**Hand-over after the visit to the university's robotics laboratory**

They need a one-seat powered wheelchair that follows a dark tape line on the floor. Students will develop its controls, and volunteers will ride it under supervision for about ten minutes at a time. They want two chairs a year, and the first must carry riders this term, so nothing may wait for long tooling.

**Rider and loads**
- One adult of 80 kg. The seat is tested with 980 N.
- An armrest takes 400 N, the footrest 785 N when someone steps on it, the backrest 300 N and a helper's push 300 N.
- Seat height 480 to 600 mm, with at least 500 mm clear between the arms.

**Driving**
- Walking pace: 4 to 6 km/h.
- A 6 degree ramp, and cable covers 10 mm high.
- It turns round in a 2 m aisle.
- If power fails, or the rider hits stop, it halts within 1 m, even down the ramp, and stays put. A helper must still be able to push it.
- Four hours of running at a mean draw of 100 W. The laboratory's supplies and chargers are 24 V. Batteries must be exchanged without tools.

**Size and surroundings**
- Doors are 900 mm clear. Length up to 1.0 m, mass under 70 kg.
- Dry and indoors, but wiped with disinfectant after each rider and often knocked.
- Students must see the electronics at work, and reach them.

No certification is asked for, because the chair stays in the laboratory.

**Price:** middle. A teaching grant pays; it should look finished, not luxurious.

**Our side:** a general metal and machine shop with welding, machining, sheet work and printing, and the usual suppliers for castings, mouldings, coatings, upholstery and electronics.

## Design

**What the rider and the ramp ask**

I reckon with 140 kg on the floor: the rider's 80 and 60 for the chair. That weighs 1,370 N. On 6 degrees, gravity pulls 1,370 × sin 6° = 144 N. Two per cent of rolling resistance adds 27 N, so the drive must push 171 N.

The 2 m aisle decides the steering. One steered front wheel at 45 degrees, on a wheelbase of about 0.6 m, sweeps some 2.4 m with the chair's outer corner. Two separately driven rear wheels turn the chair on the spot, and its corners then sweep about 1.6 m. So I drive the rear wheels and let two castors follow. A seated rider puts roughly 1,000 N on the rear wheels and 370 N on the castors.

The cable covers size the castors. A 125 mm castor needs 0.65 of its load to climb 10 mm, or 240 N for the pair. A 75 mm one needs 0.93, or 345 N, which is more than the drives below give continuously. The 304 mm rear wheels need 27 N m each for a moment.

The rear axle lies at y 325, not far behind the rider's weight, so the chair could rear up on the ramp. Two 50 mm rollers behind the axle stand 20 mm above the floor and touch at 8 degrees. At the foot of the ramp they still clear by about 5 mm, less what the tyres sink under the rider, which has to be measured.

**Walking pace from a scooter motor**

Each wheel needs 171 × 0.152 / 2 = 13 N m on the ramp. A brushed 24 V, 250 W gearmotor gives 0.8 N m at 3,000 rpm, with a 9.78:1 spur stage. Driving the wheel straight from it would mean nearly 18 km/h and about 7 N m, so a second stage is needed. A 12.7 mm chain on 9 and 33 teeth brings the whole to 35.9:1. That gives 84 rpm, 4.8 km/h and 0.8 × 35.9 × 0.85 = 24 N m. The drivers trip at 25 A, near 45 N m. The chain then pulls 45 / 0.0668 = 670 N, light work for this size.

Both drives have the same hand, so one set of pieces serves both sides. The price is that both wheels sit 13 mm toward the rider's left. Each motor plate swings about its lower bolt, and a thumb screw below it tensions the chain.

**Standing still without power**

A worm gearbox would hold the chair, but a helper couldn't push it, and a broken chain would free the wheel. I put a spring-applied brake of 30 N m on each wheel itself. The pair gives 2 × 30 / 0.152 = 395 N against the ramp's 144 N. Down the ramp, 251 N slows 140 kg and the two geared armatures, which act like some 50 kg more, at 1.3 m/s², so it stops from 1.33 m/s in 0.67 m, plus about 0.13 m while the springs act. A lever on each brake releases it for pushing.

The stop button and the switches of both levers lie in one loop, which feeds the coils of the contactor and of the brake relay. Any of them cuts the drives and the current that lifts the brakes, whatever the controller does.

**A wheel between two rails**

An overhung wheel would twist a single base rail, so each wheel runs between an inner and an outer rail with 132 mm between the bushes. The axle is a fixed M12 bolt of grade 10.9. With 500 N on the wheel it bends with 500 × 53 × 79 / 132 = 15.9 N m, or 93 MPa. The wheel turns on two ball bearings, and shims fill what the welded bay leaves.

The outer rail is welded only at its front, so its 300 N share twists the front base rail with 94 N m. In 25 mm square tube with a 2.5 mm wall, twist and bending make about 70 MPa; a 1.5 mm wall would see about 110. Against 205 MPa for 304 stainless, I want the larger reserve for bumps, so these three rails get 2.5 mm.

**A frame that is wiped and knocked**

Painted steel would chip and then rust under disinfectant, so the frame is 304 stainless, TIG-welded and unpainted. Square tube makes the flat levels and 25.4 × 1.5 mm round tube the parts that hands meet.

- *Seat:* if two of the four cross rails took all 980 N, each would see 490 × 0.585 / 8 = 36 N m, or 45 MPa in a 1.2 mm wall.
- *Arm rail:* 400 N in mid-span gives 63 N m and about 100 MPa. At the outer edge of the arm plate, 90 mm out, the same load adds twist and makes that 110 MPa at most.
- *Push hoop:* 300 N at its top gives each leg 58 N m and 91 MPa, even without help from the arm rails.
- *Backrest:* 9 mm plywood between four tabs sees 15 MPa under 300 N, against 30 or more for birch plywood, and gives about 10 mm.
- *Foot bars:* 16 mm solid, cold-drawn. With clamped ends, 785 × 0.585 / 8 = 57 N m makes 143 MPa. The ends give, but even if they were free, 115 N m would make 285 against 350. A 12.7 mm bar would see 285 with clamped ends and up to 320 as they give, too thin a margin for a bar that people step on. The bars pass through both rail walls and are welded only at the outer ones, which keeps them hard where they bend. The front bar clears the posts by 2 mm.
- *Rails round the foot bars:* the 16.1 mm holes lie at mid-height and cost a rail 9 per cent of its stiffness. If one low rail alone carried a step on the rear bar, from castor to rear axle, 785 × 0.092 × 0.536 / 0.628 = 62 N m would make 70 MPa, and about 125 at the hole's edge with the shear that crosses it, against 205. The thin walls may yield a little where they clamp the bar, but it bears the load without that. I will test bar and rail.

**Energy below, electronics in view**

Four hours at 100 W is 400 Wh. Two 12 V, 12 Ah blocks hold 288 Wh; four hold 576 Wh. Two usual 22 Ah blocks, 167 mm tall, would run into the electronics shelf, whose underside is 158 mm above the battery tray. So four 95 mm blocks stand on a tray that slides out to the rear after two thumb screws and a plug.

The shelf is clear acrylic, clamped to the four uprights, so students see the open boards and the meters. It holds two motor drivers, a 12 V supply and the controller, whose box is clear acrylic too, because a usual grey one would hide it. Reflex sensors would have to skim the floor, where cable covers would catch them. A line-scan camera behind the front rail looks down from about 160 mm instead. Motors and brakes stand still on the frame, so no cable crosses a turning joint. Leads are tied to the tubes and under the shelf.

**Making two a year**

No mould or die pays at this number. Tubes are sawn or bent, plates laser-cut and folded, and round pieces turned. Motors, brakes, wheels, castors, batteries, the lap belt and the controller's clear box are bought. Seat sheet and deck serve as templates for drilling the welded rails, so their holes meet in spite of weld distortion.

The base is welded first and gets its deck, then come seat rails, hoop, posts and arms. The shelf is built on the bench and slides in from the rear. Motors follow, then each wheel, complete with sprocket and brake, from behind. Castors, controls, wiring, battery pack, seat, backrest and lap belt come last.

**Where it stands against the brief**

- Width 826 mm, about 830 with a castor swung out: met. Length 904 mm with the castors forward: met.
- Mass: 53 kg estimated; weighing may bring it nearer 61. Met either way.
- Seat height 532 mm and 584 mm between the arms: met.
- Seat, arm, back and push loads: met by calculation. Footrest: to be tested.
- 4.8 km/h, ramp, cable covers and aisle: met by calculation.
- Stop within 1 m: about 0.8 m down the ramp if the tyres grip, to be tested. Lightly loaded motors run faster, and above 5.4 km/h the stop would take more than 1 m, so the controller must cap the speed at 4.8. Holding on the ramp: met by calculation. Pushing by hand with the brakes released: to be tested, because the helper turns both motors too.
- Four hours: 576 Wh against 400, to be tested with aged batteries. 24 V, and batteries out without tools: met.
- Electronics in view: met, the controller through its clear box. Within reach: to be tested, through the shelf's open front and, with the seat sheet off, between the cross rails.
- Wiping: met for the stainless frame and seat unless the disinfectant is a chlorine bleach, which can pit 304; the laboratory must name it. Knocks: not shown for the frame; the console stands out farthest to the side, so a blow on it has to be worked out. Both are to be tested for the painted motor plates, the blackened steel of chains and brakes, the backrest's cloth, the lap belt's webbing and buckle, the stop button, knob and display, and the acrylic, which some disinfectants craze.
- First chair this term: nothing waits for tooling, but the date is open until the brake's maker confirms delivery, the chains have guards and the lap belt has its retractors or keepers.
- Line following: to be tested in the laboratory's light.
- Price: not costed; the parts and hours must be priced before release.

Weak spots:
- A brake of 30 N m only 19 mm thick is a special order, and its maker must confirm the rating.
- The chains are bare, and supervision won't keep fingers or a coat out of them. A chair for volunteers needs them covered, and that is missed. Each must get a guard. Its room has to be worked out, with 3 mm between chain and brake, 21 mm between chain and tyre, and a motor plate that swings as the chain is tensioned. So has the way it comes off before a wheel is drawn out to the rear.
- There are no wheel encoders, so speed is worked out from duty, current and voltage.
- The seat is bare sheet with 273 mm in front of the backrest, and the backrest is low. That suits ten-minute rides, not a day's sitting. But a stop down the ramp pushes the rider forward with 1.3 / 9.81 + sin 6° = 0.24 of his or her weight, which smooth steel may not hold, so a lap belt of wipeable webbing crosses the seat. For 80 kg that is 190 N, light work for the two rear seat screws that hold its ends. Helpers must keep it buckled over an empty seat, or a loose end could hang into a wheel or a chain. Their care alone won't do: the belt needs retractors or keepers that hold its ends clear, and these aren't in the model yet.

The model that follows doesn't have the chain guards or the belt's retractors or keepers yet, and they hold up its release.

design.py (build123d, millimetres) builds the pieces and their assembly, and ends with product, the parts list, where each made piece names the folder of its shop programs. Its other words: bodies: what moves as one, the first standing still; joins: how the copies of a body hold; joints: a tree, each at 0 in the pose drawn; couples: gears, screws, belts and cables; followers: pushed along until they touch; rolls: how it runs on the floor; cables: drawn only; order: each copy with the way it comes from, and how far; show: about six seconds of the product at work; along: threaded on before the wire is fixed; seat: steadied by a rider; carries: the load of its use; yearly: how many are made in a year; spec: the ratings, loads, sizes and flows of such a product; drives: what moves each axis; tools: tool points with their payload. Part 1 of 4:

FILE: design.py
"""Powered wheelchair with a welded stainless frame, two chain-driven rear wheels and two sensing castors."""
import math

from build123d import *

# The front is -y and the rider's left is +x; y = 0 is the front face of base and seat.

SIDES = (1, -1)  # left, right
UP = (Align.CENTER, Align.CENTER, Align.MIN)
DOWN = (Align.CENTER, Align.CENTER, Align.MAX)


def polar(radius, angle):
    return Vector(radius, 0).rotate(Axis.Z, angle)


# ---------------------------------------------------------------- sizes

# Stock
TUBE_D, WALL, BEND_R = 25.4, 1.5, 40
SQ, SQ_R = 25, 3
HEAVY_WALL, LIGHT_WALL = 2.5, 1.2  # of the outriggers, and of the uprights and seat cross rails
BAR_D, BAR_HOLE = 16, 16.1  # the foot bars are solid and cold-drawn, and pass through both walls of the low rails
SHEET, SHEET_R = 1.5, 1.5  # thickness, inside bend radius
RELIEF, CORNER_GAP = 0.75, 0.4  # folded corners keep a relief and a hairline gap
EDGE_BREAK = 0.3  # on the open cut edges of sheets that are too large to tumble
TAPPED_T, PLATE_T = 3, 4
LEAD_IN, WASHER_T, SMALL_WASHER_T = 0.5, 1.6, 0.8
M3_HOLE, M4_HOLE, M5_HOLE, M6_HOLE, M8_HOLE = 3.4, 4.5, 5.5, 6.6, 9

# Frame
HALF, POST_Y = 305, -303  # posts and side rails
AXLE_Y, AXLE_Z = 325, 152
RAIL_Z, SEAT_Z, ARM_Z = 175, 518, 750
BASE_TOP = RAIL_Z + SQ / 2
SEAT_TOP = SEAT_Z + SQ / 2
SEAT_T = 2
REAR_Y = 323  # hoop, rear uprights and rear seat rail
REAR_RAIL_Y = 293  # ahead of the axle nuts, so that these take a socket
DEPTH, DECK_L = REAR_Y + SQ / 2, REAR_RAIL_Y + SQ / 2
CROSS_Y = (SQ / 2, REAR_Y)
SEAT_CROSS_Y = [SQ / 2 + k * (REAR_Y - SQ / 2) / 3 for k in range(4)]
KNEE_Z, LEAN, LEAN_L = 788, 48, 193
INNER_X = 226  # uprights and inner rails
OUTER_X = 2 * HALF - INNER_X
OUTER_L = 345
FOOT_BAR_Y = (-280, -211)
COPE = 7  # a coped tube is sawn this far from its mate's axis
COPED_RAIL_END = POST_Y + COPE
PLUG_D, PLUG_L, PLUG_RIM, PLUG_LEAD, STEM = 22.2, 28, 4, 1, 12
BUSH_D, BUSH_L, BUSH_BORE = 2 * (RAIL_Z - AXLE_Z) - SQ, SQ + 1, 12.2  # welded under the rails
RIVET_D, RIVET_HOLE = 4, 4.1
NUT_HOLE, NUT_HEAD, NUT_L, NUT_THREAD = 6, 7, 8.5, 4.5  # blind rivet nut M4, sunk flush
SEAT_SCREW_Y = (55, 250)
BELT_W, BELT_T, BELT_L, BUCKLE_L, BUCKLE_H = 38, 1.5, 2 * HALF + 24, 60, 14  # the rear seat screws hold the lap belt's ends
DECK_RIVET_X, DECK_RIVET_Y, REAR_RIVET_X = 140, 170, 200
NOTCH = 32  # sheets clear the welds of the tubes
DECK_WINDOW, DECK_WINDOW_X, DECK_WINDOW_Y = (155, 105), 90, (90, 215)  # they save weight under the battery tray
BRAKE_TIE_Y = (215, 90)  # the brakes' leads are tied to the rails, the left one through notches in the deck

# Anti-tip rollers on struts that continue the inner rails
TIP_KNEE_Y, TIP_SLOPE, TIP_L = 343, 45, 184
TIP_MITRE = math.tan(math.radians(TIP_SLOPE / 2))
TIP_AXLE = Vector(TIP_KNEE_Y, RAIL_Z) + polar(TIP_L, -TIP_SLOPE)
SHOULDER_SCREW_D = 10  # shoulder diameter, h8
SHOULDER_SCREW_L = 20  # shoulder length, +0.25 / 0
SHOULDER_SCREW_M = 8  # thread, major diameter
SHOULDER_SCREW_PITCH = 1.25  # thread pitch
SHOULDER_SCREW_B = 13  # thread length below the shoulder, neck included
SHOULDER_SCREW_NECK = 6.25  # neck diameter between thread and shoulder
SHOULDER_SCREW_NECKW = 2.8  # neck length, without thread
SHOULDER_SCREW_RELIEF = 2  # grinding relief under the head, where the shoulder doesn't guide
SHOULDER_SCREW_HEAD = 16  # head diameter
SHOULDER_SCREW_K = 7  # head height
SHOULDER_SCREW_HEX = 5  # hexagon socket, across flats
SHOULDER_SCREW_SOCKET = 4.2  # socket depth
TIP_D, TIP_PIN, TIP_W, TIP_THREAD, TIP_LEAD = 50, SHOULDER_SCREW_D, SHOULDER_SCREW_L, SHOULDER_SCREW_M, 0.3  # the roller turns on a shoulder screw ISO 7379

# Arms and controls
ARM_Y0, ARM_Y1, ARM_X, ARM_CORNER, ARM_SKIRT = -268, 184, 395, 26, 26
ARM_RISE = 10  # the plate's underside above the rail's axis
ARM_EDGE = math.sqrt((TUBE_D / 2) ** 2 - ARM_RISE ** 2)  # where it meets the rail
ARM_MID, ARM_TOP = (ARM_Y0 + ARM_Y1) / 2, ARM_Z + ARM_RISE + SHEET
RIB_T, RIB_Y = 2, {1: (-205, -30, 150), -1: (-236, -45, 150)}  # under the left and right plate
ARM_TIE_Y, TIE_SLOT = -140, 6  # a notch lets the cable tie round the rail
CONTROL_X, KNOB_Y, STOP_Y = 339, -250, -226
KNOB_POINTER = 210  # a rib up the knob's side
STOP_D, STOP_TRAVEL, POT_BUSH, POT_TAB = 16, 3, 7, 7.8
CONSOLE_W, CONSOLE_L, CONSOLE_H, CONSOLE_TILT = 128, 90, 20, 42
CONSOLE_X, CONSOLE_Y, CONSOLE_Z = -358, -254, 765  # the lower edge of its underside
CONSOLE_BRACKET_X = (-331, -364)
SCREEN_W, SCREEN_L, SCREEN_H, SCREEN_LIP = 102, 70, 7, 4
SCREEN_SCREWS = (80, 48)
CONSOLE_LEAD = (14, -8)

# Backrest
BACK_W, BACK_H, BACK_R, BACK_ROUND = 634, 202, 12, 9
BACK_Z = 635
BOARD_T, FOAM_T, CLOTH_T = 9, 25, 1
TURN_UNDER = 20  # the cover's hem on the back
BOARD_AT, BACK_T = 2 * CLOTH_T, BOARD_T + FOAM_T + 3 * CLOTH_T
BACK_Y = REAR_Y - TUBE_D / 2
BACK_SCREW_X, BACK_SCREW_Z = 272, 60
BACK_TAB_W, TAB_BACK = 30, PLATE_T - CLOTH_T  # the tabs bear on the back panel, inside the hem
PIPING_D = 2
STAPLE_CROWN, STAPLE_LEG, STAPLE_T, STAPLE_W, STAPLE_PITCH, STAPLE_INSET = 9.2, 8, 0.55, 0.75, 50, 11  # type 71

# Castors
CASTOR_H, CASTOR_D, CASTOR_W, TRAIL = 151, 125, 32, 40
CASTOR_RIM = 78
CASTOR_BORE = 12
HEAD_D, HEAD_H, CROWN_D, FORK_T, FORK_GAP = 64, 5, 76, 2.5, 36
CROWN_TOP = -HEAD_H - 0.2
RING_D, RING_BORE, RING_T, BOTTOM_RING_T = 126, 68, 4, 6
RING_FOOT = CROWN_TOP - FORK_T - BOTTOM_RING_T
RING_SCREW_R, RING_SCREW_ANGLES = 53, (180, 80, 290)  # from the trailing side
TRIP_R, TRIP_ANGLE, TRIP_HEAD = 52.5, 234, 4  # the head's underside, above the castor's top
SWITCH_AT = (33, 8)  # outboard of the post, and behind it
SWITCH_L, SWITCH_H, SWITCH_T, SWITCH_HOLES = 27.8, 15.9, 10.3, ((-11.1, 5.15), (11.1, -5.15))  # V3 microswitch
LEVER_HINGE, LEVER_L, LEVER_TILT, LEVER_SWING = (-11.5, 8.2), 25, 6.9, 6.8
POST_FOOT = CASTOR_H + TAPPED_T + PLUG_RIM

# Drives. Both have the same hand; their pieces are drawn with z along +x, from the side rail's middle.
PITCH, ROLLER_D, LINKS, MOTOR_TEETH, WHEEL_TEETH = 12.7, 7.75, 60, 9, 33  # chain ISO 081
SPROCKET_T, CHAIN_AT, CHAIN_SLOPE = 3, -36, 34
TOOTH_RELIEF, TOOTH_RELIEF_H = 0.45, 4  # the teeth taper on both sides to lead the chain on
SPROCKET_WINDOW_R, SPROCKET_SPOKE_W = 56, 10  # windows between the carrier's neck and the rim save weight
GEAR_TEETH, PINION_TEETH, GEAR_OFFSET, GEAR_SLOPE = 88, 9, 39, 12
MOTOR_D, CAP_D, SHELL_FROM, SHELL_TO, CAP_TO = 101, 106, 10, 56, 67
CASE_FACE = -1.5 * PLATE_T
CASE_JOINT, COVER_TO, CASE_R = -18, -29, 43
GEAR_ROOM, BELL_FLOOR = 10, 4
EAR_R, EAR_ANGLES, EAR_T = 64, (140, 220, 295), 12
LEAD_ANGLE = 110
UPRIGHT_Y0, UPRIGHT_Y1, UPRIGHT_TOP = -30, 22, 313
BOLT_Y, BOLT_Z = -10, (228, 298)
GUSSET_Y, GUSSET_W, GUSSET_H = 10, 56, 95
PLATE_FOOT, PLATE_SLOT = 205, 8
TENSION_Y, TENSION_L, TENSION_HEAD, KNOB_SOCKET, LUG_W, LUG_T = 50, 85, 5.3, 4, 32, 8
WHEEL_AT, TYRE_W, RIM_D, HUB_D, HUB_L, WEB_T = 13, 46, 220, 44, 50, 20
SPOKES, WHEEL_BOLT_R, SLEEVE_D, SPROCKET_SCREW_R = 5, 33, 10, 27  # steel sleeves take the bolts' clamp through the plastic web
AXLE_D, SPACER_D, COLLAR_D, COLLAR_L, COLLAR_GAP = 12, 20, 32, 15, 2
SHIM_D, SHIM_T, SHIMS = 18, 1, 3  # beside the short spacer, away from the brake: from none to six, and a thinner one to trim, fill a welded bay that is 3 mm off either way
BEARING_D, BEARING_BORE, BEARING_W, BEARING_GRIP = 32, 15, 9, 0.08  # bearing 6002
PILOT_D, HUB_BORE, PLATE_PILOT, LONG_PILOT, SHORT_PILOT = BEARING_BORE - 0.02, BEARING_BORE + 0.2, 2.8, 19, 13  # the spacers' noses
CARRIER_D, FLANGE_L, NECK_D, CARRIER_BORE, SPIGOT_D, SQUARE, SQUARE_L = 84, 22, 66, 22, 42, 32, 16
RECESS_D, RECESS_L = HUB_D + 0.2, 32
BOLT_THREAD_L, SCREW_THREAD_L, TAP_ROOM = 16, 11, 3
CARRIER_L = WHEEL_AT - WEB_T / 2 - CHAIN_AT - SPROCKET_T / 2
BAY = (OUTER_X - INNER_X - BUSH_L) / 2
AXLE_L, AXLE_THREAD = 220, 49  # its plain shank bears in both bushes, and its end passes the lock nut's ring in the widest bay

# A flat, closed spring-applied brake lies beside each wheel sprocket, on a plate that the axle centres and a lug keeps from turning.
BRAKE_FACE = TAPPED_T - BAY
BRAKE_D, BRAKE_T, MAGNET_T, ROTOR_D, ROTOR_AT, ROTOR_T = 140, 19, 11, 118, 14.6, 2.2
BRAKE_HUB_D = 72  # the plate's middle closes the magnet's bore
BRAKE_SCREW_R, BRAKE_SCREW_ANGLES, BRAKE_ARM, BRAKE_LEAD_ANGLE = 66, (60, 180, 300), 88, 160
RELEASE_ANGLE, RELEASE_SWING, RELEASE_L = 10, 20, 145
LONG_SPACER, SHORT_SPACER, HUB_SPACER = WHEEL_AT - HUB_L / 2 - BRAKE_FACE, BAY - SHIMS * SHIM_T - WHEEL_AT - HUB_L / 2, HUB_L - 2 * BEARING_W


def pitch_radius(teeth):
    return PITCH / 2 / math.sin(math.pi / teeth)


def chain_centres():
    """The distance of the sprockets that the chain's links give, and the slope of its runs in radians."""
    centres = LINKS * PITCH / 3
    for _ in range(20):
        slope = math.asin((pitch_radius(MOTOR_TEETH) - pitch_radius(WHEEL_TEETH)) / centres)
        wrapped = MOTOR_TEETH * (0.5 + slope / math.pi) + WHEEL_TEETH * (0.5 - slope / math.pi)
        centres = (LINKS - wrapped) * PITCH / 2 / math.cos(slope)
    return centres, slope


CENTRES, RUN_SLOPE = chain_centres()
RUN = CENTRES * math.cos(RUN_SLOPE) / PITCH
OUTPUT = Vector(AXLE_Y, AXLE_Z) - polar(CENTRES, -CHAIN_SLOPE)
GEAR = polar(GEAR_OFFSET, GEAR_SLOPE)
MOTOR = OUTPUT - GEAR

# Batteries
CELL_L, CELL_W, CELL_H = 151, 98, 95
DIVIDER_T, DIVIDER_H, ROW_Y = 10, 92, (66, 164)
STRAP_PAD_T, STRAP_RISE = 5, 3.5  # the pad, free and as the strap squeezes it
CELL_X = (CELL_L + DIVIDER_T) / 2
POLE_X, POLE_Y, POLE_H = 20, 35, 5
BLADE_L, BLADE_W, BLADE_T, RECEPTACLE_L = 9, 6.3, 0.8, 24  # quick-connect tab 6.3 x 0.8
TRAY_T, TRAY_W, TRAY_R, TRAY_WALL_W, TRAY_WALL_H = 2, 370, 6, 140, 60  # the pack slides out to the rear on its tray
DECK_TOP = BASE_TOP + SHEET
TRAY_TOP = DECK_TOP + TRAY_T
CELL_TOP = TRAY_TOP + CELL_H
PACK_L, PACK_W, PACK_Y = 2 * CELL_L + DIVIDER_T, ROW_Y[1] - ROW_Y[0] + CELL_W, sum(ROW_Y) / 2
STRAP_W, STRAP_X, STRAP_PLAY, STRAP_FOOT = 10, (-124, -74, 74, 124), 1.5, 22
STRAP_SCREW_X = PACK_L / 2 + 17
CROSS_FOOT, CROSS_SCREW_Y = 15, PACK_W / 2 + 10  # the cross straps' feet are screwed down too
HANDLE_L, HANDLE_H, HANDLE_D, HANDLE_Z = 96, 35, 10, 45
STRING_FUSE_AT = ((-100, 258), (-50, 258))
PACK_SOCKET_AT, PACK_PLUG_SIZE, PACK_PLUG_NOSE, PACK_STUD_PITCH = (100, 270), (35, 40, 16), 12, 19

# Shelf
SHELF_Z, SHELF_T, PANE_T = 359, 10, 5
SHELF_Y0, SHELF_Y1, SHELF_TOP = 6, 330, 453
CLAMP_Z, CLAMP_W, CLAMP_EAR, CLAMP_GAP, CLAMP_SPACER = 299, 22, 24, 2, 15
SHELF_X = INNER_X - CLAMP_GAP / 2 - SHEET - CLAMP_SPACER - PANE_T  # the walls' inner faces
HANGER_Y = (CROSS_Y[0] + CLAMP_EAR, CROSS_Y[1] - CLAMP_EAR)
PANE_SLEEVE, PANE_HOLE, HANGER_SPACER_D = PANE_T + 1, SLEEVE_D + 0.3, 16  # a steel sleeve takes each clamp bolt's pull past the acrylic
HANGER_W, TENON_L, TENON_Y, TENON_PLAY = 56, 40, (90, 245), 0.2
METER_Y, METER_Z, METER_W, METER_H, METER_D, METER_STUDS = (144, 256), 398, 64, 56, 48, ((-26, -15), (26, -15))
METER_PIVOT, METER_SCALE_R, METER_TICKS = -14, 34, 11
PANEL_Z, MAIN_SWITCH_X, SOCKET_X = 408, -30, -140
BRANCH_FUSE_Z, BRANCH_FUSE_X, BRANCH_FUSE_L = 382, (-58, -80), 28  # control and charging
TAP_FUSE_AT = ((107, 393), (79, 393), (-150, BRANCH_FUSE_Z))  # x and z: beside the shunt's two taps, and beside the plus bar
STANDOFF, PCB_T = 20, 1.6
DRIVER_SIZE, DRIVER_AT, DRIVER_SINK_Y = (70, 100), ((-85, 132), (-160, 132)), -8
SUPPLY_SIZE, SUPPLY_AT, SUPPLY_SINK_X = (112, 70), (30, 50), -6
CONTROL_SIZE = (130, 90)
PCB_INSET, PCB_HOLE, PCB_CORNER = 5, 3.2, 2
SINK_W, SINK_L, SINK_H, SINK_BASE, FINS, FIN_T, SINK_SCREW, PAD_T = 48, 44, 28, 6, 8, 2, 16, 0.5
BOX_AT, BOX_SIZE, BOX_WALL, LID_H, BOX_SCREW_INSET = (55, 200), (200, 150, 88), 2, 12, 9
BOX_LEAD_Z, SOCKET_D, SOCKET_PITCH, PLUG_TAIL = 425, 16, 28, 40  # GX16 sockets and plugs
BOX_SIDE_LEADS = {name: k * SOCKET_PITCH - 38 for k, name in enumerate(("power", "left driver", "right driver"))}
BOX_REAR_LEADS = {name: k * SOCKET_PITCH - 46 for k, name in enumerate(("console", "right castor", "camera", "left castor", "left arm"))}
PLUG_ROOM = 18  # round the rear plugs, in the shelf's back
GROMMET_HOLE, GROMMET_BORE = 20, 16  # passes the display's plug
CONTACTOR_AT, BLOCK_AT, FUSE_AT, FOOT_PITCH = (-95, 262), (-165, 245), (150, 55), 60
SHUNT_AT, SHUNT_PITCH, SHUNT_STUDS, SHUNT_SENSE, SHUNT_H = (95, 302), 124, 42, 27, 14
POWER_WAYS, POWER_WAY_D = ((118, 72), (-175, 298), (-66, 212), (-140, 212), (-20, 104)), 20  # battery plus and minus, both motors, the brakes
# Every lead under the shelf is tied up to its floor, each tie through two holes: x, y and the lead's heading.
TIE_HOLES, TIED_D = 10, 7
SHELF_TIES = {"console": ((9, 319, 270), (-58, 258, 180), (-131, 258, 180)), "camera": ((-60, 317, 180), (-135, 317, 180)),
              "left arm": ((121, 319, 270), (166, 260, 0)), "left castor": ((93, 319, 270), (178, 190, 270)),
              "right castor": ((46, 283, 270), (46, 95, 270), (-45, 50, 180), (-150, 50, 180)),
              "plus": ((70, 283, 270), (70, 95, 270), (96, 35, 285)), "minus": ((-30, 305, 180), (-90, 305, 180)),
              "left motor": ((0, 116, 0), (135, 116, 0)), "right motor": ((-160, 130, 240),),
              "left brake": ((105, 100, 0), (165, 100, 0)), "right brake": ((-100, 66, 180), (-165, 66, 180))}
CAMERA_Y, CAMERA_W, CAMERA_Z, CAMERA_SCREW = 45, 30, 180, 10
CLIP_AT, CLIP_D, CLIP_T, CLIP_SCREW = (-206, 130), 4, 1.2, 10  # holds the camera's cable under the deck

# Plugs and terminals on the boards, from their middles
DRIVER_PLUGS = {"supply": (-12, 41), "motor": (12, 41), "logic": (8, -43)}
SUPPLY_PLUGS = {"in": (-50, 12), "control": (-36, 29), "contactor": (-18, 29), "left brake": (-2, 29), "right brake": (14, 29)}
CONTROL_PLUGS = {"power": (-55, -26), "left driver": (-55, -6), "right driver": (-55, 14),
                 "console": (-44, 38), "right castor": (-22, 38), "camera": (0, 38), "left castor": (22, 38), "left arm": (44, 38)}


def corners(width, length, inset=0):
    return [(i * (width / 2 - inset), j * (length / 2 - inset)) for i in SIDES for j in SIDES]


# ---------------------------------------------------------------- frame

def square_section(wall):
    with BuildSketch() as section:
        RectangleRounded(SQ, SQ, SQ_R)
        RectangleRounded(SQ - 2 * wall, SQ - 2 * wall, SQ_R - wall, mode=Mode.SUBTRACT)
    return section.sketch


def rail(start, end, wall=WALL, rivets=(), nuts=(), copes=(), mitres=()):
    """Square tube along x: holes for rivets and rivet nuts in its top, copes for posts, and mitres (x, slope) at its ends."""
    with BuildPart() as tube:
        extrude(Plane.YZ.offset(start) * square_section(wall), amount=end - start)
        for x, slope in mitres:
            split(bisect_by=Plane((x, 0, 0), z_dir=(1, -slope, 0)), keep=Keep.TOP if x < (start + end) / 2 else Keep.BOTTOM)
        for x in rivets:
            with Locations((x, 0, 0)):
                Cylinder(RIVET_HOLE / 2, SQ, align=UP, mode=Mode.SUBTRACT)
        for x in nuts:
            with Locations((x, 0, SQ / 2)):
                CounterSinkHole(NUT_HOLE / 2, NUT_HEAD / 2, SQ / 2, 90)
        for x in copes:
            with Locations((x, 0, 0)):
                Cylinder(TUBE_D / 2, 2 * SQ, mode=Mode.SUBTRACT)
    return tube.part


def make_seat_side_rail():
    return rail(COPED_RAIL_END, DEPTH, nuts=SEAT_SCREW_Y, copes=[POST_Y])


def make_seat_cross_rail():
    return rail(SQ / 2 - HALF, HALF - SQ / 2, LIGHT_WALL)


def make_low_rail():
    with BuildPart() as tube:
        add(rail(COPED_RAIL_END, 0, copes=[POST_Y]))
        with Locations(*[Location((y, 0, 0), (90, 0, 0)) for y in FOOT_BAR_Y]):
            Hole(BAR_HOLE / 2)
    return tube.part


def make_front_base_rail():
    return rail(-OUTER_X - SQ, OUTER_X + SQ, HEAVY_WALL, rivets=(-DECK_RIVET_X, DECK_RIVET_X), mitres=[(-OUTER_X, 1), (OUTER_X, -1)])


def make_outer_rail():
    return rail(-SQ, OUTER_L, HEAVY_WALL, mitres=[(SQ / 2, 1)])


def make_inner_rail():
    with BuildPart() as tube:
        add(rail(SQ, TIP_KNEE_Y + SQ, rivets=[DECK_RIVET_Y]))
        split(bisect_by=Plane((TIP_KNEE_Y, 0, 0), z_dir=(1, 0, -TIP_MITRE)), keep=Keep.BOTTOM)
    return tube.part


def make_tip_strut():
    """Mitred to an inner rail and coped to its boss."""
    return rail(-SQ, TIP_L - COPE, copes=[TIP_L], mitres=[(0, -TIP_MITRE)])


def make_tip_boss():
    """Tapped M8 for the roller's shoulder screw."""
    return sleeve(TUBE_D, TIP_THREAD, BUSH_L, TIP_LEAD)


def make_tip_roller():
    with BuildPart() as roller:
        Cylinder(TIP_D / 2, TIP_W - 3)
        fillet(roller.edges().filter_by(GeomType.CIRCLE), 3)
        Cylinder(TIP_PIN, TIP_W - 0.3)
        Hole(TIP_PIN / 2 + 0.1)
    return roller.part


def make_shoulder_screw_screw():
    down = (Align.CENTER, Align.CENTER, Align.MAX)
    with BuildPart() as screw:
        with Locations((0, 0, SHOULDER_SCREW_L + SHOULDER_SCREW_K)):
            Cylinder(SHOULDER_SCREW_HEAD / 2, SHOULDER_SCREW_K, align=down)
        chamfer(screw.edges().group_by(Axis.Z)[-1], 0.04 * SHOULDER_SCREW_HEAD)
        with BuildSketch(Plane.XY.offset(SHOULDER_SCREW_L + SHOULDER_SCREW_K)):
            RegularPolygon(SHOULDER_SCREW_HEX / 2, 6, major_radius=False)
        extrude(amount=-SHOULDER_SCREW_SOCKET, mode=Mode.SUBTRACT)
        with Locations((0, 0, SHOULDER_SCREW_L)):
            Cylinder(0.47 * SHOULDER_SCREW_D, SHOULDER_SCREW_RELIEF, align=down)
        with Locations((0, 0, SHOULDER_SCREW_L - SHOULDER_SCREW_RELIEF)):
            Cylinder(SHOULDER_SCREW_D / 2, SHOULDER_SCREW_L - SHOULDER_SCREW_RELIEF, align=down)  # the ground shoulder
        chamfer(screw.edges().group_by(Axis.Z)[0], 0.03 * SHOULDER_SCREW_D)
        Cylinder(SHOULDER_SCREW_NECK / 2, SHOULDER_SCREW_NECKW, align=down)
        with Locations((0, 0, -SHOULDER_SCREW_NECKW)):
            Cylinder(SHOULDER_SCREW_M / 2, SHOULDER_SCREW_B - SHOULDER_SCREW_NECKW, align=down)  # the thread, at its major diameter
        chamfer(screw.edges().group_by(Axis.Z)[0], 0.6 * SHOULDER_SCREW_PITCH)
    return screw.part


def make_rear_base_rail():
    return rail(SQ / 2 - INNER_X, INNER_X - SQ / 2, rivets=(-REAR_RIVET_X, REAR_RIVET_X), nuts=(-DECK_RIVET_X, DECK_RIVET_X))


def make_tube_cap():
    with BuildPart() as cap:
        with BuildSketch():
            RectangleRounded(SQ, SQ, SQ_R)
        extrude(amount=SHEET)
    return cap.part


def make_post():
    """Front post, bent back into the arm rail and coped to the hoop."""
    rise, reach = ARM_Z - POST_FOOT, REAR_Y - POST_Y
    with BuildPart() as post:
        with BuildLine() as path:
            FilletPolyline((0, 0, 0), (0, 0, rise), (0, reach - COPE, rise), radius=BEND_R)
        with BuildSketch():
            Circle(TUBE_D / 2)
            Circle(TUBE_D / 2 - WALL, mode=Mode.SUBTRACT)
        sweep(path=path.line)
        with Locations((0, reach, rise)):
            Cylinder(TUBE_D / 2, 2 * TUBE_D, mode=Mode.SUBTRACT)
    return post.part


def make_push_hoop():
    knee = KNEE_Z - SEAT_TOP
    back, top = LEAN_L * math.sin(math.radians(LEAN)), knee + LEAN_L * math.cos(math.radians(LEAN))
    with BuildPart() as hoop:
        with BuildLine() as path:
            FilletPolyline((-HALF, 0, 0), (-HALF, 0, knee), (-HALF, back, top), (HALF, back, top), (HALF, 0, knee), (HALF, 0, 0), radius=BEND_R)
        with BuildSketch():
            with Locations((-HALF, 0)):
                Circle(TUBE_D / 2)
                Circle(TUBE_D / 2 - WALL, mode=Mode.SUBTRACT)
        sweep(path=path.line)
    return hoop.part


def make_upright():
    with BuildPart() as upright:
        Cylinder(TUBE_D / 2, SEAT_Z - RAIL_Z - SQ, align=UP)
        Hole(TUBE_D / 2 - LIGHT_WALL)
    return upright.part


def foot_bar():
    """The rails' two walls hold it fast. It is welded only at the outer ones and dressed flush, so it stays hard where it bends:
    a rider of 785 N who steps on one bar asks 143 MPa with clamped ends and 285 with free ones, and the drawn bar bears 350 or more."""
    with BuildPart() as bar:
        Cylinder(BAR_D / 2, 2 * HALF + SQ, rotation=(0, 90, 0))
    return bar.part


def make_front_foot_bar():
    return foot_bar()


def make_rear_foot_bar():
    return foot_bar()


def make_post_plug():
    """Tapped M12 for the castor's stem."""
    with BuildPart() as plug:
        Cylinder(PLUG_D / 2, PLUG_L, align=UP)
        chamfer(plug.edges().sort_by(Axis.Z)[-1], PLUG_LEAD)
        Cylinder(TUBE_D / 2, PLUG_RIM, align=UP)
        Hole(STEM / 2)
        chamfer(plug.edges(Select.LAST).filter_by(GeomType.CIRCLE), LEAD_IN)
    return plug.part


def sleeve(outside, bore, length, lead=0.0):
    with BuildPart() as part:
        Cylinder(outside / 2, length, align=UP)
        Hole(bore / 2)
        if lead:
            chamfer(part.edges().filter_by(GeomType.CIRCLE), lead)
    return part.part


def make_axle_bush():
    """Carries the axle under a rail."""
    return sleeve(BUSH_D, BUSH_BORE, BUSH_L, LEAD_IN)


def notched_sheet(half_width, length, thickness, notches, holes):
    with BuildPart() as sheet:
        with BuildSketch() as outline:
            Rectangle(2 * half_width, length, align=(Align.CENTER, Align.MIN))
            with Locations(*notches):
                Rectangle(2 * NOTCH, 2 * NOTCH, mode=Mode.SUBTRACT)
            fillet(outline.vertices(), 2)
            for d, places in holes:
                with Locations(*places):
                    Circle(d / 2, mode=Mode.SUBTRACT)
        extrude(amount=thickness)
    return sheet.part


SEAT_SCREWS = [(s * HALF, y) for s in SIDES for y in SEAT_SCREW_Y]
FRONT_RIVETS = [(s * DECK_RIVET_X, SQ / 2) for s in SIDES]
DECK_RIVETS = [(s * x, y) for x, y in ((REAR_RIVET_X, REAR_RAIL_Y), (INNER_X, DECK_RIVET_Y)) for s in SIDES]
TRAY_SCREWS = [(s * DECK_RIVET_X, REAR_RAIL_Y) for s in SIDES]
CLIP_HOLE = (CLIP_AT[0] + CLIP_SCREW, CLIP_AT[1])


def open_rims(face):
    """A sheet's outline and windows, without the round holes that heads cover."""
    return [wire for wire in face.wires() if wire.edges().filter_by(GeomType.LINE)]


def open_edges(sheet):
    return [edge for face in sheet.faces().filter_by(Plane.XY) for rim in open_rims(face) for edge in rim.edges()]


def make_seat_sheet():
    edge = HALF + SQ / 2
    with BuildPart() as seat:
        add(notched_sheet(edge, DEPTH, SEAT_T, [(s * edge, DEPTH) for s in SIDES], [(M4_HOLE, SEAT_SCREWS)]))
        chamfer(open_edges(seat), EDGE_BREAK)
    return seat.part


def make_deck():
    """Like the seat sheet, it is the template through which the welded rails are drilled."""
    edge = INNER_X + SQ / 2
    with BuildPart() as deck:
        add(notched_sheet(edge, DECK_L, SHEET, [(s * edge, 0) for s in SIDES], [(RIVET_HOLE, FRONT_RIVETS + DECK_RIVETS), (M4_HOLE, [*TRAY_SCREWS, CLIP_HOLE])]))
        with BuildSketch():
            with Locations(*[(s * DECK_WINDOW_X, y) for s in SIDES for y in DECK_WINDOW_Y]):
                RectangleRounded(*DECK_WINDOW, 15)
            with Locations(*[(edge, y) for y in BRAKE_TIE_Y]):
                SlotOverall(2 * (SQ + TIE_SLOT), TIE_SLOT)
        extrude(amount=SHEET, mode=Mode.SUBTRACT)
        chamfer(open_edges(deck), EDGE_BREAK)
    return deck.part


def make_lap_belt():
    """Drawn buckled over the empty seat, at its shortest; its spare webbing is left off."""
    with BuildPart() as belt:
        with BuildSketch():
            RectangleRounded(BELT_L, BELT_W, 4)
            with Locations((-HALF, 0), (HALF, 0)):
                Circle(M4_HOLE / 2, mode=Mode.SUBTRACT)
        extrude(amount=BELT_T)
        Box(BUCKLE_L, BELT_W, BUCKLE_H, align=UP)
        fillet(belt.edges().group_by(Axis.Z)[-1], 3)
    return belt.part


# ---------------------------------------------------------------- arms and console

def flanged_edges(corners):
    """The bends along a panel's edges as (a, b, past a, past b): each stops short of a corner for a relief, and its leg runs on to close the corner."""
    corners = [Vector(p) for p in corners]
    ways = [(b - a).normalized() for a, b in zip(corners, corners[1:])]
    turns = [u.get_angle(v) for u, v in zip(ways[-1:] + ways, ways + ways[:1])]
    if corners[0] != corners[-1]:
        turns[0] = turns[-1] = 0
    short = [RELIEF if turn else 0 for turn in turns]
    past = [RELIEF + SHEET_R * math.tan(math.radians(turn / 2)) - CORNER_GAP / 2 if turn else 0 for turn in turns]
    return [(corners[k] + way * short[k], corners[k + 1] - way * short[k + 1], past[k], past[k + 1]) for k, way in enumerate(ways)]


def flange(a, b, past_a, past_b, depth, way, sheet=SHEET, radius=SHEET_R, broken=False):
    """A square bend and its leg along the edge a to b of a panel that lies left of that edge, on z = 0; way is 1 up or -1 down; broken: its rim and ends are chamfered."""
    edge, outer = (b - a).normalized(), radius + sheet
    across = Plane(b + Vector(0, 0, sheet / 2 + way * (sheet / 2 + radius)), x_dir=(edge.Y, -edge.X, 0), z_dir=-edge)
    with BuildPart(mode=Mode.PRIVATE) as part:
        with BuildSketch(across):
            Circle(outer)
            Circle(radius, mode=Mode.SUBTRACT)
            Rectangle(outer, outer, align=(Align.MIN, Align.MAX if way > 0 else Align.MIN), mode=Mode.INTERSECT)
        extrude(amount=(b - a).length)
        if broken:
            chamfer(part.edges().filter_by(GeomType.CIRCLE), EDGE_BREAK)
        with BuildPart() as leg:
            with BuildSketch(across.offset(-past_b)):
                with Locations((radius, 0)):
                    Rectangle(sheet, depth - outer, align=(Align.MIN, Align.MIN if way > 0 else Align.MAX))
            extrude(amount=past_a + (b - a).length + past_b)
            if broken:
                _, ends, rim = leg.edges().group_by(Axis.Z, reverse=way < 0)
                chamfer(ends + rim, EDGE_BREAK)
    return part.part


def arm_panel(side):
    """The flat top of an arm plate, from its rail's axis: the corners along its skirt, and those of the tongue on the rail."""
    bend = SHEET_R + SHEET
    x, y, root = ARM_X - HALF - bend, (ARM_Y1 - ARM_Y0) / 2 - bend, TUBE_D / 2
    skirt = [(root, -y), (x - ARM_CORNER, -y), (x, ARM_CORNER - y), (x, y - ARM_CORNER), (x - ARM_CORNER, y), (root, y)]
    near, far = [side * (ARM_TIE_Y - ARM_MID) + s * TIE_SLOT / 2 for s in SIDES]
    notch = [(ARM_EDGE, near), (root + bend, near), (root + bend, far), (ARM_EDGE, far)]
    return skirt, [(root, y - bend), (ARM_EDGE, y - bend), *notch, (ARM_EDGE, bend - y), (root, bend - y)]


ARM_HOLES = [(STOP_D + 0.2, (CONTROL_X - HALF, STOP_Y - ARM_MID)), (POT_BUSH + 0.3, (CONTROL_X - HALF, KNOB_Y - ARM_MID)),
             (3, (CONTROL_X - HALF, KNOB_Y - ARM_MID + POT_TAB))]


def arm_plate(side, holes):
    skirt, tongue = arm_panel(side)
    with BuildPart() as plate:
        with BuildSketch():
            Polygon(*skirt, *tongue, align=None)
            for d, at in holes:
                with Locations(at):
                    Circle(d / 2, mode=Mode.SUBTRACT)
        extrude(amount=SHEET)
        chamfer(plate.faces().sort_by(Axis.Z)[-1].outer_wire().edges().filter_by_position(Axis.X, 0, TUBE_D), EDGE_BREAK)  # along the rail
        for edge in flanged_edges(skirt):
            add(flange(*edge, ARM_SKIRT, -1, broken=True))
    return plate.part


def make_left_arm_plate():
    return arm_plate(1, ARM_HOLES)


def make_right_arm_plate():
    return arm_plate(-1, [])


def make_arm_rib():
    """Carries an arm plate from its rail to its skirt."""
    root, tip, bend = 10, ARM_X - HALF - SHEET, SHEET_R + 1
    with BuildPart() as rib:
        with BuildSketch():
            Polygon((root, -12), (tip, -4), (tip, ARM_RISE - bend), (tip - bend, ARM_RISE), (root, ARM_RISE), align=None)
            Circle(TUBE_D / 2, mode=Mode.SUBTRACT)
        extrude(amount=RIB_T)
    return rib.part


def console_panel():
    x, y = CONSOLE_W / 2 - SHEET_R - SHEET, CONSOLE_L / 2 - SHEET_R - SHEET
    return [(-x, -y), (x, -y), (x, y), (-x, y)]


CONSOLE_HOLES = [(M3_HOLE, at) for at in corners(*SCREEN_SCREWS)] + [(GROMMET_HOLE, CONSOLE_LEAD)]


def make_console_tray():
    panel = console_panel()
    with BuildPart() as tray:
        with BuildSketch():
            Polygon(*panel, align=None)
            for d, at in CONSOLE_HOLES:
                with Locations(at):
                    Circle(d / 2, mode=Mode.SUBTRACT)
        extrude(amount=SHEET)
        for edge in flanged_edges(panel + panel[:1]):
            add(flange(*edge, CONSOLE_H - SHEET, 1))
    return tray.part


def make_console_face():
    with BuildPart() as face:
        with BuildSketch():
            RectangleRounded(CONSOLE_W, CONSOLE_L, 2)
            RectangleRounded(SCREEN_W - 2 * SCREEN_LIP + 1, SCREEN_L - 2 * SCREEN_LIP + 1, 2, mode=Mode.SUBTRACT)
        extrude(amount=SHEET)
    return face.part


def make_console_bracket():
    """A wedge between the arm plate and the console's underside, drawn from the console's lower edge."""
    foot = ARM_TOP - CONSOLE_Z
    with BuildPart() as bracket:
        with BuildSketch():
            Polygon((ARM_Y0 - CONSOLE_Y, foot), (14, foot), (14, foot + 3), (0, 0), tuple(polar(34, 180 - CONSOLE_TILT))[:2], align=None)
        extrude(amount=PLATE_T)
    return bracket.part


def make_console_web():
    """Under the arm plate, below a console bracket: it spans from the front skirt to the first rib."""
    length, depth, bend = RIB_Y[-1][0] - ARM_Y0 - SHEET, 16, SHEET_R + 1
    with BuildPart() as web:
        with BuildSketch():
            Polygon((0, -depth), (length, -depth), (length, 0), (bend, 0), (0, -bend), align=None)
        extrude(amount=RIB_T)
    return web.part


def make_display():
    """Serial touch display: a bezel on the console's face, and a body with four tapped bosses and a socket."""
    with BuildPart() as display:
        with BuildSketch(Plane.XY.offset(CONSOLE_H)):
            RectangleRounded(SCREEN_W, SCREEN_L, 2)
        extrude(amount=SCREEN_H)
        with Locations((0, 0, CONSOLE_H + SCREEN_H)):
            Box(SCREEN_W - 14, SCREEN_L - 16, 1, align=DOWN, mode=Mode.SUBTRACT)
        with BuildSketch(Plane.XY.offset(CONSOLE_H)):
            RectangleRounded(SCREEN_W - 2 * SCREEN_LIP, SCREEN_L - 2 * SCREEN_LIP, 2)
        extrude(amount=-8)
        with Locations((0, 0, SHEET)), Locations(*corners(*SCREEN_SCREWS)):
            Cylinder(3.5, CONSOLE_H - SHEET, align=UP)
            Cylinder(3 / 2, 8, align=UP, mode=Mode.SUBTRACT)
        with Locations((*CONSOLE_LEAD, CONSOLE_H - 8)):
            Box(12.4, 5.8, 6, align=DOWN)  # JST XH, four ways
            Box(10.8, 4.2, 6, align=DOWN, mode=Mode.SUBTRACT)
    return display.part


def make_stop_body():
    """Square latching push switch for a 16 mm hole; the panel's face is z = 0."""
    with BuildPart() as body:
        Box(18, 18, 5, align=UP)
        Cylinder(STOP_D / 2, 24, align=DOWN)
        with Locations((0, 0, 5)):
            Box(15.2, 15.2, STOP_TRAVEL + 1, align=DOWN, mode=Mode.SUBTRACT)
        with Locations((0, -3, -24), (0, 3, -24)):
            Box(2.8, 0.5, 6, align=DOWN)
    return body.part


def make_stop_cap():
    with BuildPart() as cap:
        with Locations((0, 0, 1 + STOP_TRAVEL)):
            Box(15, 15, 7, align=UP)
        fillet(cap.edges().group_by(Axis.Z)[-1], 1)
    return cap.part


def panel_nut(thread, flats, height):
    with BuildPart() as nut:
        with BuildSketch():
            RegularPolygon(flats / 2, 6, major_radius=False)
            Circle(thread / 2, mode=Mode.SUBTRACT)
        extrude(amount=height)
    return nut.part


def make_pot_body():
    """16 mm potentiometer; the panel's back is z = 0."""
    with BuildPart() as body:
        Cylinder(16.5 / 2, 8.5, align=DOWN)
        Cylinder(POT_BUSH / 2, 7, align=UP)
        with Locations((0, -10, -3)):
            Box(13, 15, 1.4)  # solder lugs
        with Locations((POT_TAB, 0, 0.2)):
            Box(0.9, 2.4, 2.4)
        with Locations((0, 0, -1.5)):
            Cylinder(3.06, 10, align=UP, mode=Mode.SUBTRACT)
    return body.part


def make_pot_shaft():
    with BuildPart() as shaft:
        with Locations((0, 0, -1.4)):
            Cylinder(3, 16.4, align=UP)
        with Locations((0, 3, 8)):
            Box(6, 3, 8, align=UP, mode=Mode.SUBTRACT)
    return shaft.part


def make_speed_knob():
    with BuildPart() as knob:
        Cylinder(7.5, 15, align=UP)
        chamfer(knob.edges().sort_by(Axis.Z)[-1], 1)
        with Locations((0, 0, 3)), PolarLocations(7.8, 12):
            Cylinder(1, 12, align=UP, mode=Mode.SUBTRACT)
        Cone(9.5, 8, 3, align=UP)  # skirt
        with PolarLocations(7, 1, start_angle=KNOB_POINTER):
            Box(2.6, 2.4, 14, align=UP)
        Cylinder(6.3, 5.5, align=UP, mode=Mode.SUBTRACT)
        with BuildSketch():
            Circle(3)
            with Locations((0, 3)):
                Rectangle(6, 3, mode=Mode.SUBTRACT)
        extrude(amount=12, mode=Mode.SUBTRACT)
    return knob.part


# ---------------------------------------------------------------- backrest, drawn lying on its back

BACK_SCREWS = corners(2 * BACK_SCREW_X, 2 * BACK_SCREW_Z)
STAPLES = [Pos((k - 5.5) * STAPLE_PITCH, s * (BACK_H / 2 - STAPLE_INSET)) for s in SIDES for k in range(12)]
STAPLES += [Location((s * (HALF + 5), (k - 1.5) * STAPLE_PITCH), 90) for s in SIDES for k in range(4)]  # just outside the line that the hoop's legs touch


def back_layer(inset, thickness, hole=0):
    with BuildPart() as layer:
        with BuildSketch():
            RectangleRounded(BACK_W - 2 * inset, BACK_H - 2 * inset, BACK_R - inset)
            if hole:
                with Locations(*BACK_SCREWS):
                    Circle(hole / 2, mode=Mode.SUBTRACT)
        extrude(amount=thickness)
    return layer.part


def make_back_board():
    return back_layer(CLOTH_T, BOARD_T, hole=8)


def make_back_foam():
    return back_layer(CLOTH_T, FOAM_T, hole=20)


def make_back_panel():
    return back_layer(CLOTH_T, CLOTH_T, hole=8)


def back_pad(inset):
    with BuildPart() as pad:
        with Locations((0, 0, inset)):
            add(back_layer(inset, BACK_T - 2 * inset))
        fillet(pad.edges().group_by(Axis.Z)[-1], BACK_ROUND - inset)
    return pad.part


def make_back_cover():
    """Leathercloth, drawn over the pad, turned under on all four sides and stapled through the back panel into the board."""
    with BuildPart() as cover:
        add(back_pad(0))
        add(back_pad(CLOTH_T), mode=Mode.SUBTRACT)
        with BuildSketch():
            RectangleRounded(BACK_W - 2 * TURN_UNDER, BACK_H - 2 * TURN_UNDER, 2)
        extrude(amount=CLOTH_T, mode=Mode.SUBTRACT)
    return cover.part


def make_back_piping():
    """The seam round the cover's face."""
    out = (BACK_ROUND + PIPING_D / 2) * math.sqrt(0.5)
    inset, height = BACK_ROUND - out, BACK_T - BACK_ROUND + out
    with BuildPart() as piping:
        with BuildSketch(Plane.XY.offset(height), mode=Mode.PRIVATE) as seam:
            RectangleRounded(BACK_W - 2 * inset, BACK_H - 2 * inset, BACK_R - inset)
        path = seam.sketch.wire()
        with BuildSketch(Plane(path @ 0, z_dir=path % 0)):
            Circle(PIPING_D / 2)
        sweep(path=path)
    return piping.part


def make_staple():
    """As driven; its crown lies on z = 0."""
    with BuildPart() as staple:
        with Locations((0, 0, STAPLE_T)):
            Box(STAPLE_CROWN, STAPLE_W, STAPLE_LEG, align=DOWN)
        Box(STAPLE_CROWN - 2 * STAPLE_T, STAPLE_W, STAPLE_LEG, align=DOWN, mode=Mode.SUBTRACT)
    return staple.part


def make_back_tab():
    reach = HALF - BACK_SCREW_X - math.sqrt(TAB_BACK * (TUBE_D - TAB_BACK))  # up to the hoop's leg
    with BuildPart() as tab:
        with BuildSketch():
            Circle(BACK_TAB_W / 2)
            Rectangle(reach, BACK_TAB_W, align=(Align.MIN, Align.CENTER))
            Circle(M6_HOLE / 2, mode=Mode.SUBTRACT)
        extrude(amount=PLATE_T)
    return tab.part


def make_tee_nut():
    """Its prongs are left off."""
    with BuildPart() as nut:
        Cylinder(19 / 2, 1.3, align=UP)
        Cylinder(8 / 2, 7.7, align=DOWN)
        Hole(6 / 2)
    return nut.part


# ---------------------------------------------------------------- castors: the head's top is z = 0, the wheel trails toward +x

CASTOR_AXLE = (TRAIL, 0, CASTOR_D / 2 - CASTOR_H)
RING_SCREWS = [polar(RING_SCREW_R, a) for a in RING_SCREW_ANGLES]
TRIP = polar(TRIP_R, TRIP_ANGLE)


def make_castor_head():
    with BuildPart() as head:
        with BuildSketch(Plane.XZ) as dome:
            Polygon((0, 0), (0, -HEAD_H), (HEAD_D / 2, -HEAD_H), (HEAD_D / 2, -2), (HEAD_D / 4, 0), align=None)
            fillet(dome.vertices().group_by(Axis.X)[-1].sort_by(Axis.Y)[-1], 2.5)
        revolve(axis=Axis.Z)
        Cylinder(6, HEAD_H + FORK_T + 2.4, align=DOWN)
        with BuildSketch(Plane.XY.offset(CROWN_TOP - FORK_T - 0.2)):
            RegularPolygon(17 / 2, 6, major_radius=False)  # the king pin's head takes a socket while the wheel is out
        extrude(amount=-7)
        Cylinder(STEM / 2, 25, align=UP)
        chamfer(head.edges().sort_by(Axis.Z)[-1], 1)
    return head.part


def make_castor_fork():
    with BuildPart() as fork:
        with Locations((0, 0, CROWN_TOP)):
            Cylinder(CROWN_D / 2, FORK_T, align=DOWN)
        Hole(6.1)
        for s in SIDES:
            with BuildSketch(Plane.XZ.offset(s * (FORK_GAP + FORK_T) / 2)):
                Polygon((-22, CROWN_TOP), (-22, -20), (TRAIL - 9, CASTOR_AXLE[2] - 6), (TRAIL + 11, CASTOR_AXLE[2]), (30, -20), (30, CROWN_TOP), align=None)
                with Locations((TRAIL, CASTOR_AXLE[2])):
                    Circle(11)
            extrude(amount=FORK_T / 2, both=True)
        with Locations(Location(CASTOR_AXLE, (90, 0, 0))):
            Hole(8.4 / 2)
    return fork.part


def make_castor_wheel():
    with BuildPart() as wheel:
        Cylinder(CASTOR_RIM / 2, CASTOR_W - 4)
        with Locations(Location((0, 0, CASTOR_W / 2), (0, 0, 0)), Location((0, 0, -CASTOR_W / 2), (180, 0, 0))):
            Cone(CASTOR_RIM / 2 - 12, CASTOR_RIM / 2 - 3, 10, align=DOWN, mode=Mode.SUBTRACT)
        Cylinder(10, FORK_GAP - 0.4)
        Hole(CASTOR_BORE / 2)
    return wheel.part


def make_castor_tyre():
    with BuildPart() as tyre:
        Cylinder(CASTOR_D / 2, CASTOR_W)
        fillet(tyre.edges().filter_by(GeomType.CIRCLE), 9)
        with Locations((0, 0, -4), (0, 0, 4)):
            Torus(CASTOR_D / 2, 0.8, mode=Mode.SUBTRACT)
        with Locations((0, 0, -CASTOR_W / 2), (0, 0, CASTOR_W / 2)):
            Torus((CASTOR_RIM + CASTOR_D) / 4 - 4, 0.8)  # a rib on each wall
        Hole(CASTOR_RIM / 2)
    return tyre.part


def castor_ring(bore, thickness, screw, trip, slot=0):
    with BuildPart() as ring:
        with BuildSketch():
            Circle(RING_D / 2)
            if bore:
                Circle(bore / 2, mode=Mode.SUBTRACT)
            if slot:
                with Locations((-24, 0)):
                    Rectangle(RING_D, slot, align=(Align.MIN, Align.CENTER), mode=Mode.SUBTRACT)
            with Locations(*RING_SCREWS):
                Circle(screw / 2, mode=Mode.SUBTRACT)
            with Locations(TRIP):
                Circle(trip / 2, mode=Mode.SUBTRACT)
        extrude(amount=thickness)
    return ring.part


def make_top_ring():
    """Lies on the fork's crown."""
    return castor_ring(RING_BORE, RING_T, M4_HOLE, M5_HOLE)


def make_middle_ring():
    return castor_ring(CROWN_D + 0.6, FORK_T, M4_HOLE, M5_HOLE)


def make_bottom_ring():
    """Its slot straddles the fork's legs, so that the rings turn with it."""
    return castor_ring(0, BOTTOM_RING_T, 4, 5, slot=FORK_GAP + 2 * FORK_T + 0.4)


SWITCH_SCREWS = [(SWITCH_AT[0] + y, SWITCH_AT[1] - x) for x, y in SWITCH_HOLES]


def make_switch_plate():
    """Welded under the post's plug, in line with the low rail."""
    with BuildPart() as plate:
        with BuildSketch():
            Circle(TUBE_D / 2 + 1)
            with Locations(*SWITCH_SCREWS):
                Circle(4)
            (x0, y0), (x1, y1) = SWITCH_SCREWS
            Polygon((0, -8), (x1, y1 - 3), (x0 + 2, y0 - 2), (x0 - 1, y0 + 2), (0, 10), align=None)
            Circle(STEM / 2 + 0.2, mode=Mode.SUBTRACT)
            with Locations(*SWITCH_SCREWS):
                Circle(3 / 2, mode=Mode.SUBTRACT)
        extrude(amount=TAPPED_T)
    return plate.part

def make_switch_body():
    with BuildPart() as body:
        Box(SWITCH_L, SWITCH_H, SWITCH_T)
        fillet(body.edges().filter_by(Axis.Z), 1)
        with Locations(LEVER_HINGE):
            with Locations((0, 0, -3.95), (0, 0, 3.95)):
                Box(3, 2, 2.4)  # ears for the lever's pin
            Cylinder(0.8, SWITCH_T - 2, mode=Mode.SUBTRACT)
        with Locations(*SWITCH_HOLES):
            Hole(3.1 / 2)
        with Locations((-9, -SWITCH_H / 2)):
            Box(0.5, 16, 4.8)
        with Locations((SWITCH_L / 2, 4.5), (SWITCH_L / 2, -1.5)):
            Box(16, 0.5, 4.8)
    return body.part


def make_switch_lever():
    with BuildPart() as lever:
        with Locations(Location(LEVER_HINGE, LEVER_TILT)):
            Cylinder(0.7, SWITCH_T - 2.2)
            with Locations((LEVER_L / 2, 0.65)):
                Box(LEVER_L, 0.5, 4.4)
            with Locations((LEVER_L, 2.1, -1.95), (LEVER_L, 2.1, 1.95)):
                Box(3, 3.4, 0.5)
            with Locations((LEVER_L, 3.6)):
                Cylinder(2.4, 3.2)
                Cylinder(0.8, 5)
    return lever.part


# ---------------------------------------------------------------- drives

def make_motor_upright():
    with BuildPart() as plate:
        with BuildSketch() as outline:
            with Locations((UPRIGHT_Y0, BASE_TOP)):
                Rectangle(UPRIGHT_Y1 - UPRIGHT_Y0, UPRIGHT_TOP - BASE_TOP, align=Align.MIN)
            fillet(outline.vertices().group_by(Axis.Y)[-1], 2)
            with Locations(*[(BOLT_Y, z) for z in BOLT_Z]):
                Circle(M8_HOLE / 2, mode=Mode.SUBTRACT)
        extrude(amount=PLATE_T)
    return plate.part


def make_gusset():
    with BuildPart() as gusset:
        with BuildSketch():
            Polygon((0, 0), (GUSSET_W, 0), (GUSSET_W, 3), (3, GUSSET_H), (0, GUSSET_H), align=None)
        extrude(amount=PLATE_T)
    return gusset.part


EARS = [polar(EAR_R, a) for a in EAR_ANGLES]


def make_motor_plate():
    """Cradles the motor, and swings about its lower bolt to tension the chain."""
    top, _, rear = [MOTOR + ear for ear in EARS]
    front = UPRIGHT_Y0 + 2
    with BuildPart() as plate:
        with BuildSketch() as outline:
            Polygon((front, PLATE_FOOT), (rear.X + 14, PLATE_FOOT), (rear.X + 14, MOTOR.Y - 20),
                    (top.X + 9, top.Y + 12), (top.X - 6, top.Y + 12), (front, UPRIGHT_TOP), align=None)
            with Locations(MOTOR):
                Circle(CAP_D / 2 + 1, mode=Mode.SUBTRACT)
            fillet(outline.vertices(), 2)
            with Locations(*[MOTOR + ear for ear in EARS]):
                Circle(M6_HOLE / 2, mode=Mode.SUBTRACT)
            with Locations((BOLT_Y, BOLT_Z[0])):
                Circle(M8_HOLE / 2, mode=Mode.SUBTRACT)
            with Locations((BOLT_Y, BOLT_Z[1])):
                SlotCenterToCenter(PLATE_SLOT, M8_HOLE, mode=Mode.SUBTRACT)
        extrude(amount=PLATE_T)
    return plate.part


def make_tension_lug():
    """Tapped M8."""
    with BuildPart() as lug:
        with BuildSketch():
            Circle(LUG_W / 2)
            Rectangle(LUG_W, TENSION_Y - SQ, align=(Align.CENTER, Align.MAX))
            Circle(8 / 2, mode=Mode.SUBTRACT)
        extrude(amount=LUG_T)
    return lug.part


def make_tension_stud():
    with BuildPart() as stud:
        Cylinder(8 / 2, TENSION_L, align=UP)
        chamfer(stud.edges().sort_by(Axis.Z)[-1], 0.6)
        with BuildSketch():
            RegularPolygon(6.5, 6, major_radius=False)
        extrude(amount=-TENSION_HEAD)
    return stud.part


def make_tension_knob():
    """Pressed onto the screw's hexagon head."""
    with BuildPart() as knob:
        Cylinder(19, 14, align=DOWN)
        chamfer(knob.edges().filter_by(GeomType.CIRCLE), 1.5)
        with PolarLocations(19.6, 20):
            Cylinder(1.5, 14, align=DOWN, mode=Mode.SUBTRACT)
        with BuildSketch():
            RegularPolygon(6.47, 6, major_radius=False)
        extrude(amount=-KNOB_SOCKET, mode=Mode.SUBTRACT)
    return knob.part


# The gearmotor's bearings: (on the output shaft, z)
GEAR_FROM, GEAR_TO, OUTPUT_SEAT = CASE_JOINT + 0.5, CASE_JOINT + GEAR_ROOM - 0.5, CASE_JOINT + GEAR_ROOM + 1
MOTOR_BEARINGS = [(False, OUTPUT_SEAT + 1), (False, SHELL_TO), (True, OUTPUT_SEAT)]
MOTOR_BEARING, OUTPUT_BEARING = (26, 10, 8), (32, 15, 9)
SHAFT_D, SHAFT_END, KEY_W = 11, COVER_TO - 25, 4  # key DIN 6885, 4 x 4
KEY_R = SHAFT_D / 2 - 0.5
SPROCKET_HUB = (COVER_TO - 12.5, COVER_TO - 0.5)
SEAT_END = SPROCKET_HUB[0] + 1  # short of the hub's face, so that the nut clamps the sprocket to the shoulder
COVER_SCREWS = [GEAR + polar(CASE_R, GEAR_SLOPE + a) for a in (-110, -40, 40, 110)]


def case_outline(inset=0):
    with BuildSketch() as outline:
        Circle(28 - inset)
        with Locations(GEAR):
            Circle(CASE_R - inset)
    return outline.sketch


def make_gear_case():
    outside, bore, width = MOTOR_BEARING
    with BuildPart() as case:
        with Locations((0, 0, CASE_FACE)):
            Cylinder(CAP_D / 2, SHELL_FROM - CASE_FACE, align=UP)
        with BuildSketch(Plane.XY.offset(CASE_FACE)):
            Circle(CAP_D / 2)
            for angle in EAR_ANGLES:
                SlotCenterPoint(polar(EAR_R - 10, angle), polar(EAR_R, angle), 16)
        extrude(amount=-EAR_T)
        with BuildSketch(Plane.XY.offset(CASE_FACE)):
            add(case_outline())
            with Locations(*COVER_SCREWS):
                Circle(5)
        extrude(amount=CASE_JOINT - CASE_FACE)
        with Locations((GEAR.X, GEAR.Y, CASE_FACE)):
            Cylinder(outside / 2 + 3, BELL_FLOOR - CASE_FACE, align=UP)
        extrude(Plane.XY.offset(CASE_JOINT) * case_outline(5), amount=GEAR_ROOM, mode=Mode.SUBTRACT)
        with Locations((0, 0, BELL_FLOOR)):
            Cylinder(MOTOR_D / 2 - 4, SHELL_FROM - BELL_FLOOR, align=UP, mode=Mode.SUBTRACT)
        with Locations((0, 0, MOTOR_BEARINGS[0][1])):
            Cylinder(outside / 2, 2 * width, align=UP, mode=Mode.SUBTRACT)
        with Locations((GEAR.X, GEAR.Y, MOTOR_BEARINGS[2][1] + width)):
            Cylinder(outside / 2, 2 * width, align=DOWN, mode=Mode.SUBTRACT)
        Hole(bore / 2 + 2)
        with Locations(*EARS):
            Hole(6 / 2)
    return case.part


def make_gear_cover():
    outside, bore, width = OUTPUT_BEARING
    with BuildPart() as cover:
        with BuildSketch(Plane.XY.offset(CASE_JOINT)):
            add(case_outline())
            with Locations(*COVER_SCREWS):
                Circle(5)
        extrude(amount=-5)
        with Locations((0, 0, CASE_JOINT - 5)), Locations(*COVER_SCREWS):
            Cylinder(3.5, 3, align=DOWN)
        with Locations((GEAR.X, GEAR.Y, CASE_JOINT)):
            Cylinder(outside / 2 + 3.5, CASE_JOINT - COVER_TO, align=DOWN)
            Cylinder(outside / 2, width, align=DOWN, mode=Mode.SUBTRACT)
            Hole(bore / 2 + 0.2)
    return cover.part


def make_motor_shell():
    with BuildPart() as shell:
        with Locations((0, 0, SHELL_FROM)):
            Cylinder(MOTOR_D / 2, SHELL_TO - SHELL_FROM, align=UP)
        Hole(MOTOR_D / 2 - 3)
        with BuildSketch(Plane.XY.offset(SHELL_FROM + 4)):  # four ferrite magnets
            Circle(MOTOR_D / 2 - 2)
            Circle(38.5, mode=Mode.SUBTRACT)
            Rectangle(MOTOR_D, 14, mode=Mode.SUBTRACT)
            Rectangle(14, MOTOR_D, mode=Mode.SUBTRACT)
        extrude(amount=32)
    return shell.part


def make_motor_cap():
    outside, bore, width = MOTOR_BEARING
    with BuildPart() as cap:
        with Locations((0, 0, SHELL_TO)):
            Cylinder(CAP_D / 2, CAP_TO - SHELL_TO, align=UP)
        fillet(cap.edges().sort_by(Axis.Z)[-1], 4)
        with Locations((0, 0, SHELL_TO)):
            Cylinder(MOTOR_D / 2 - 4, CAP_TO - SHELL_TO - 4, align=UP, mode=Mode.SUBTRACT)
            Cylinder(outside / 2 + 3, width, align=UP)
            Cylinder(outside / 2, width, align=UP, mode=Mode.SUBTRACT)
            with PolarLocations(26, 4):
                Box(22, 10, 20, align=(Align.CENTER, Align.CENTER, Align.CENTER))  # brush holders
        with Locations((0, 0, CAP_TO)):
            Cylinder(15, 1.5, align=UP)
            with PolarLocations(25, 12):
                Box(22, 2, 1.2, align=UP)
            with PolarLocations(44, 2, start_angle=45):
                Cylinder(4, 1.5, align=UP)  # tie bolts
    return cap.part


def make_motor_grommet():
    """The rubber elbow through which the leads leave the cap."""
    with BuildPart() as elbow:
        with Locations((CAP_D / 2, 0, SHELL_TO + 4)):
            Box(11, 13, 12, align=(Align.MIN, Align.CENTER, Align.CENTER))
        fillet(elbow.edges(), 3)
    return elbow.part


def turned(steps):
    """A shaft from steps (diameter, from, to)."""
    with BuildPart() as shaft:
        for d, start, end in steps:
            with Locations((0, 0, start)):
                Cylinder(d / 2, end - start, align=UP)
    return shaft.part


def make_armature():
    pinion = 2 * GEAR_OFFSET * PINION_TEETH / (PINION_TEETH + GEAR_TEETH)
    shoulder = MOTOR_BEARINGS[0][1] + MOTOR_BEARING[2] + 0.1
    return turned([(pinion, GEAR_FROM, OUTPUT_SEAT), (9.96, OUTPUT_SEAT, 63.5), (14, shoulder, 55.9), (62, BELL_FLOOR + 4, 45), (76, 15, 41), (28, 45, 54)])
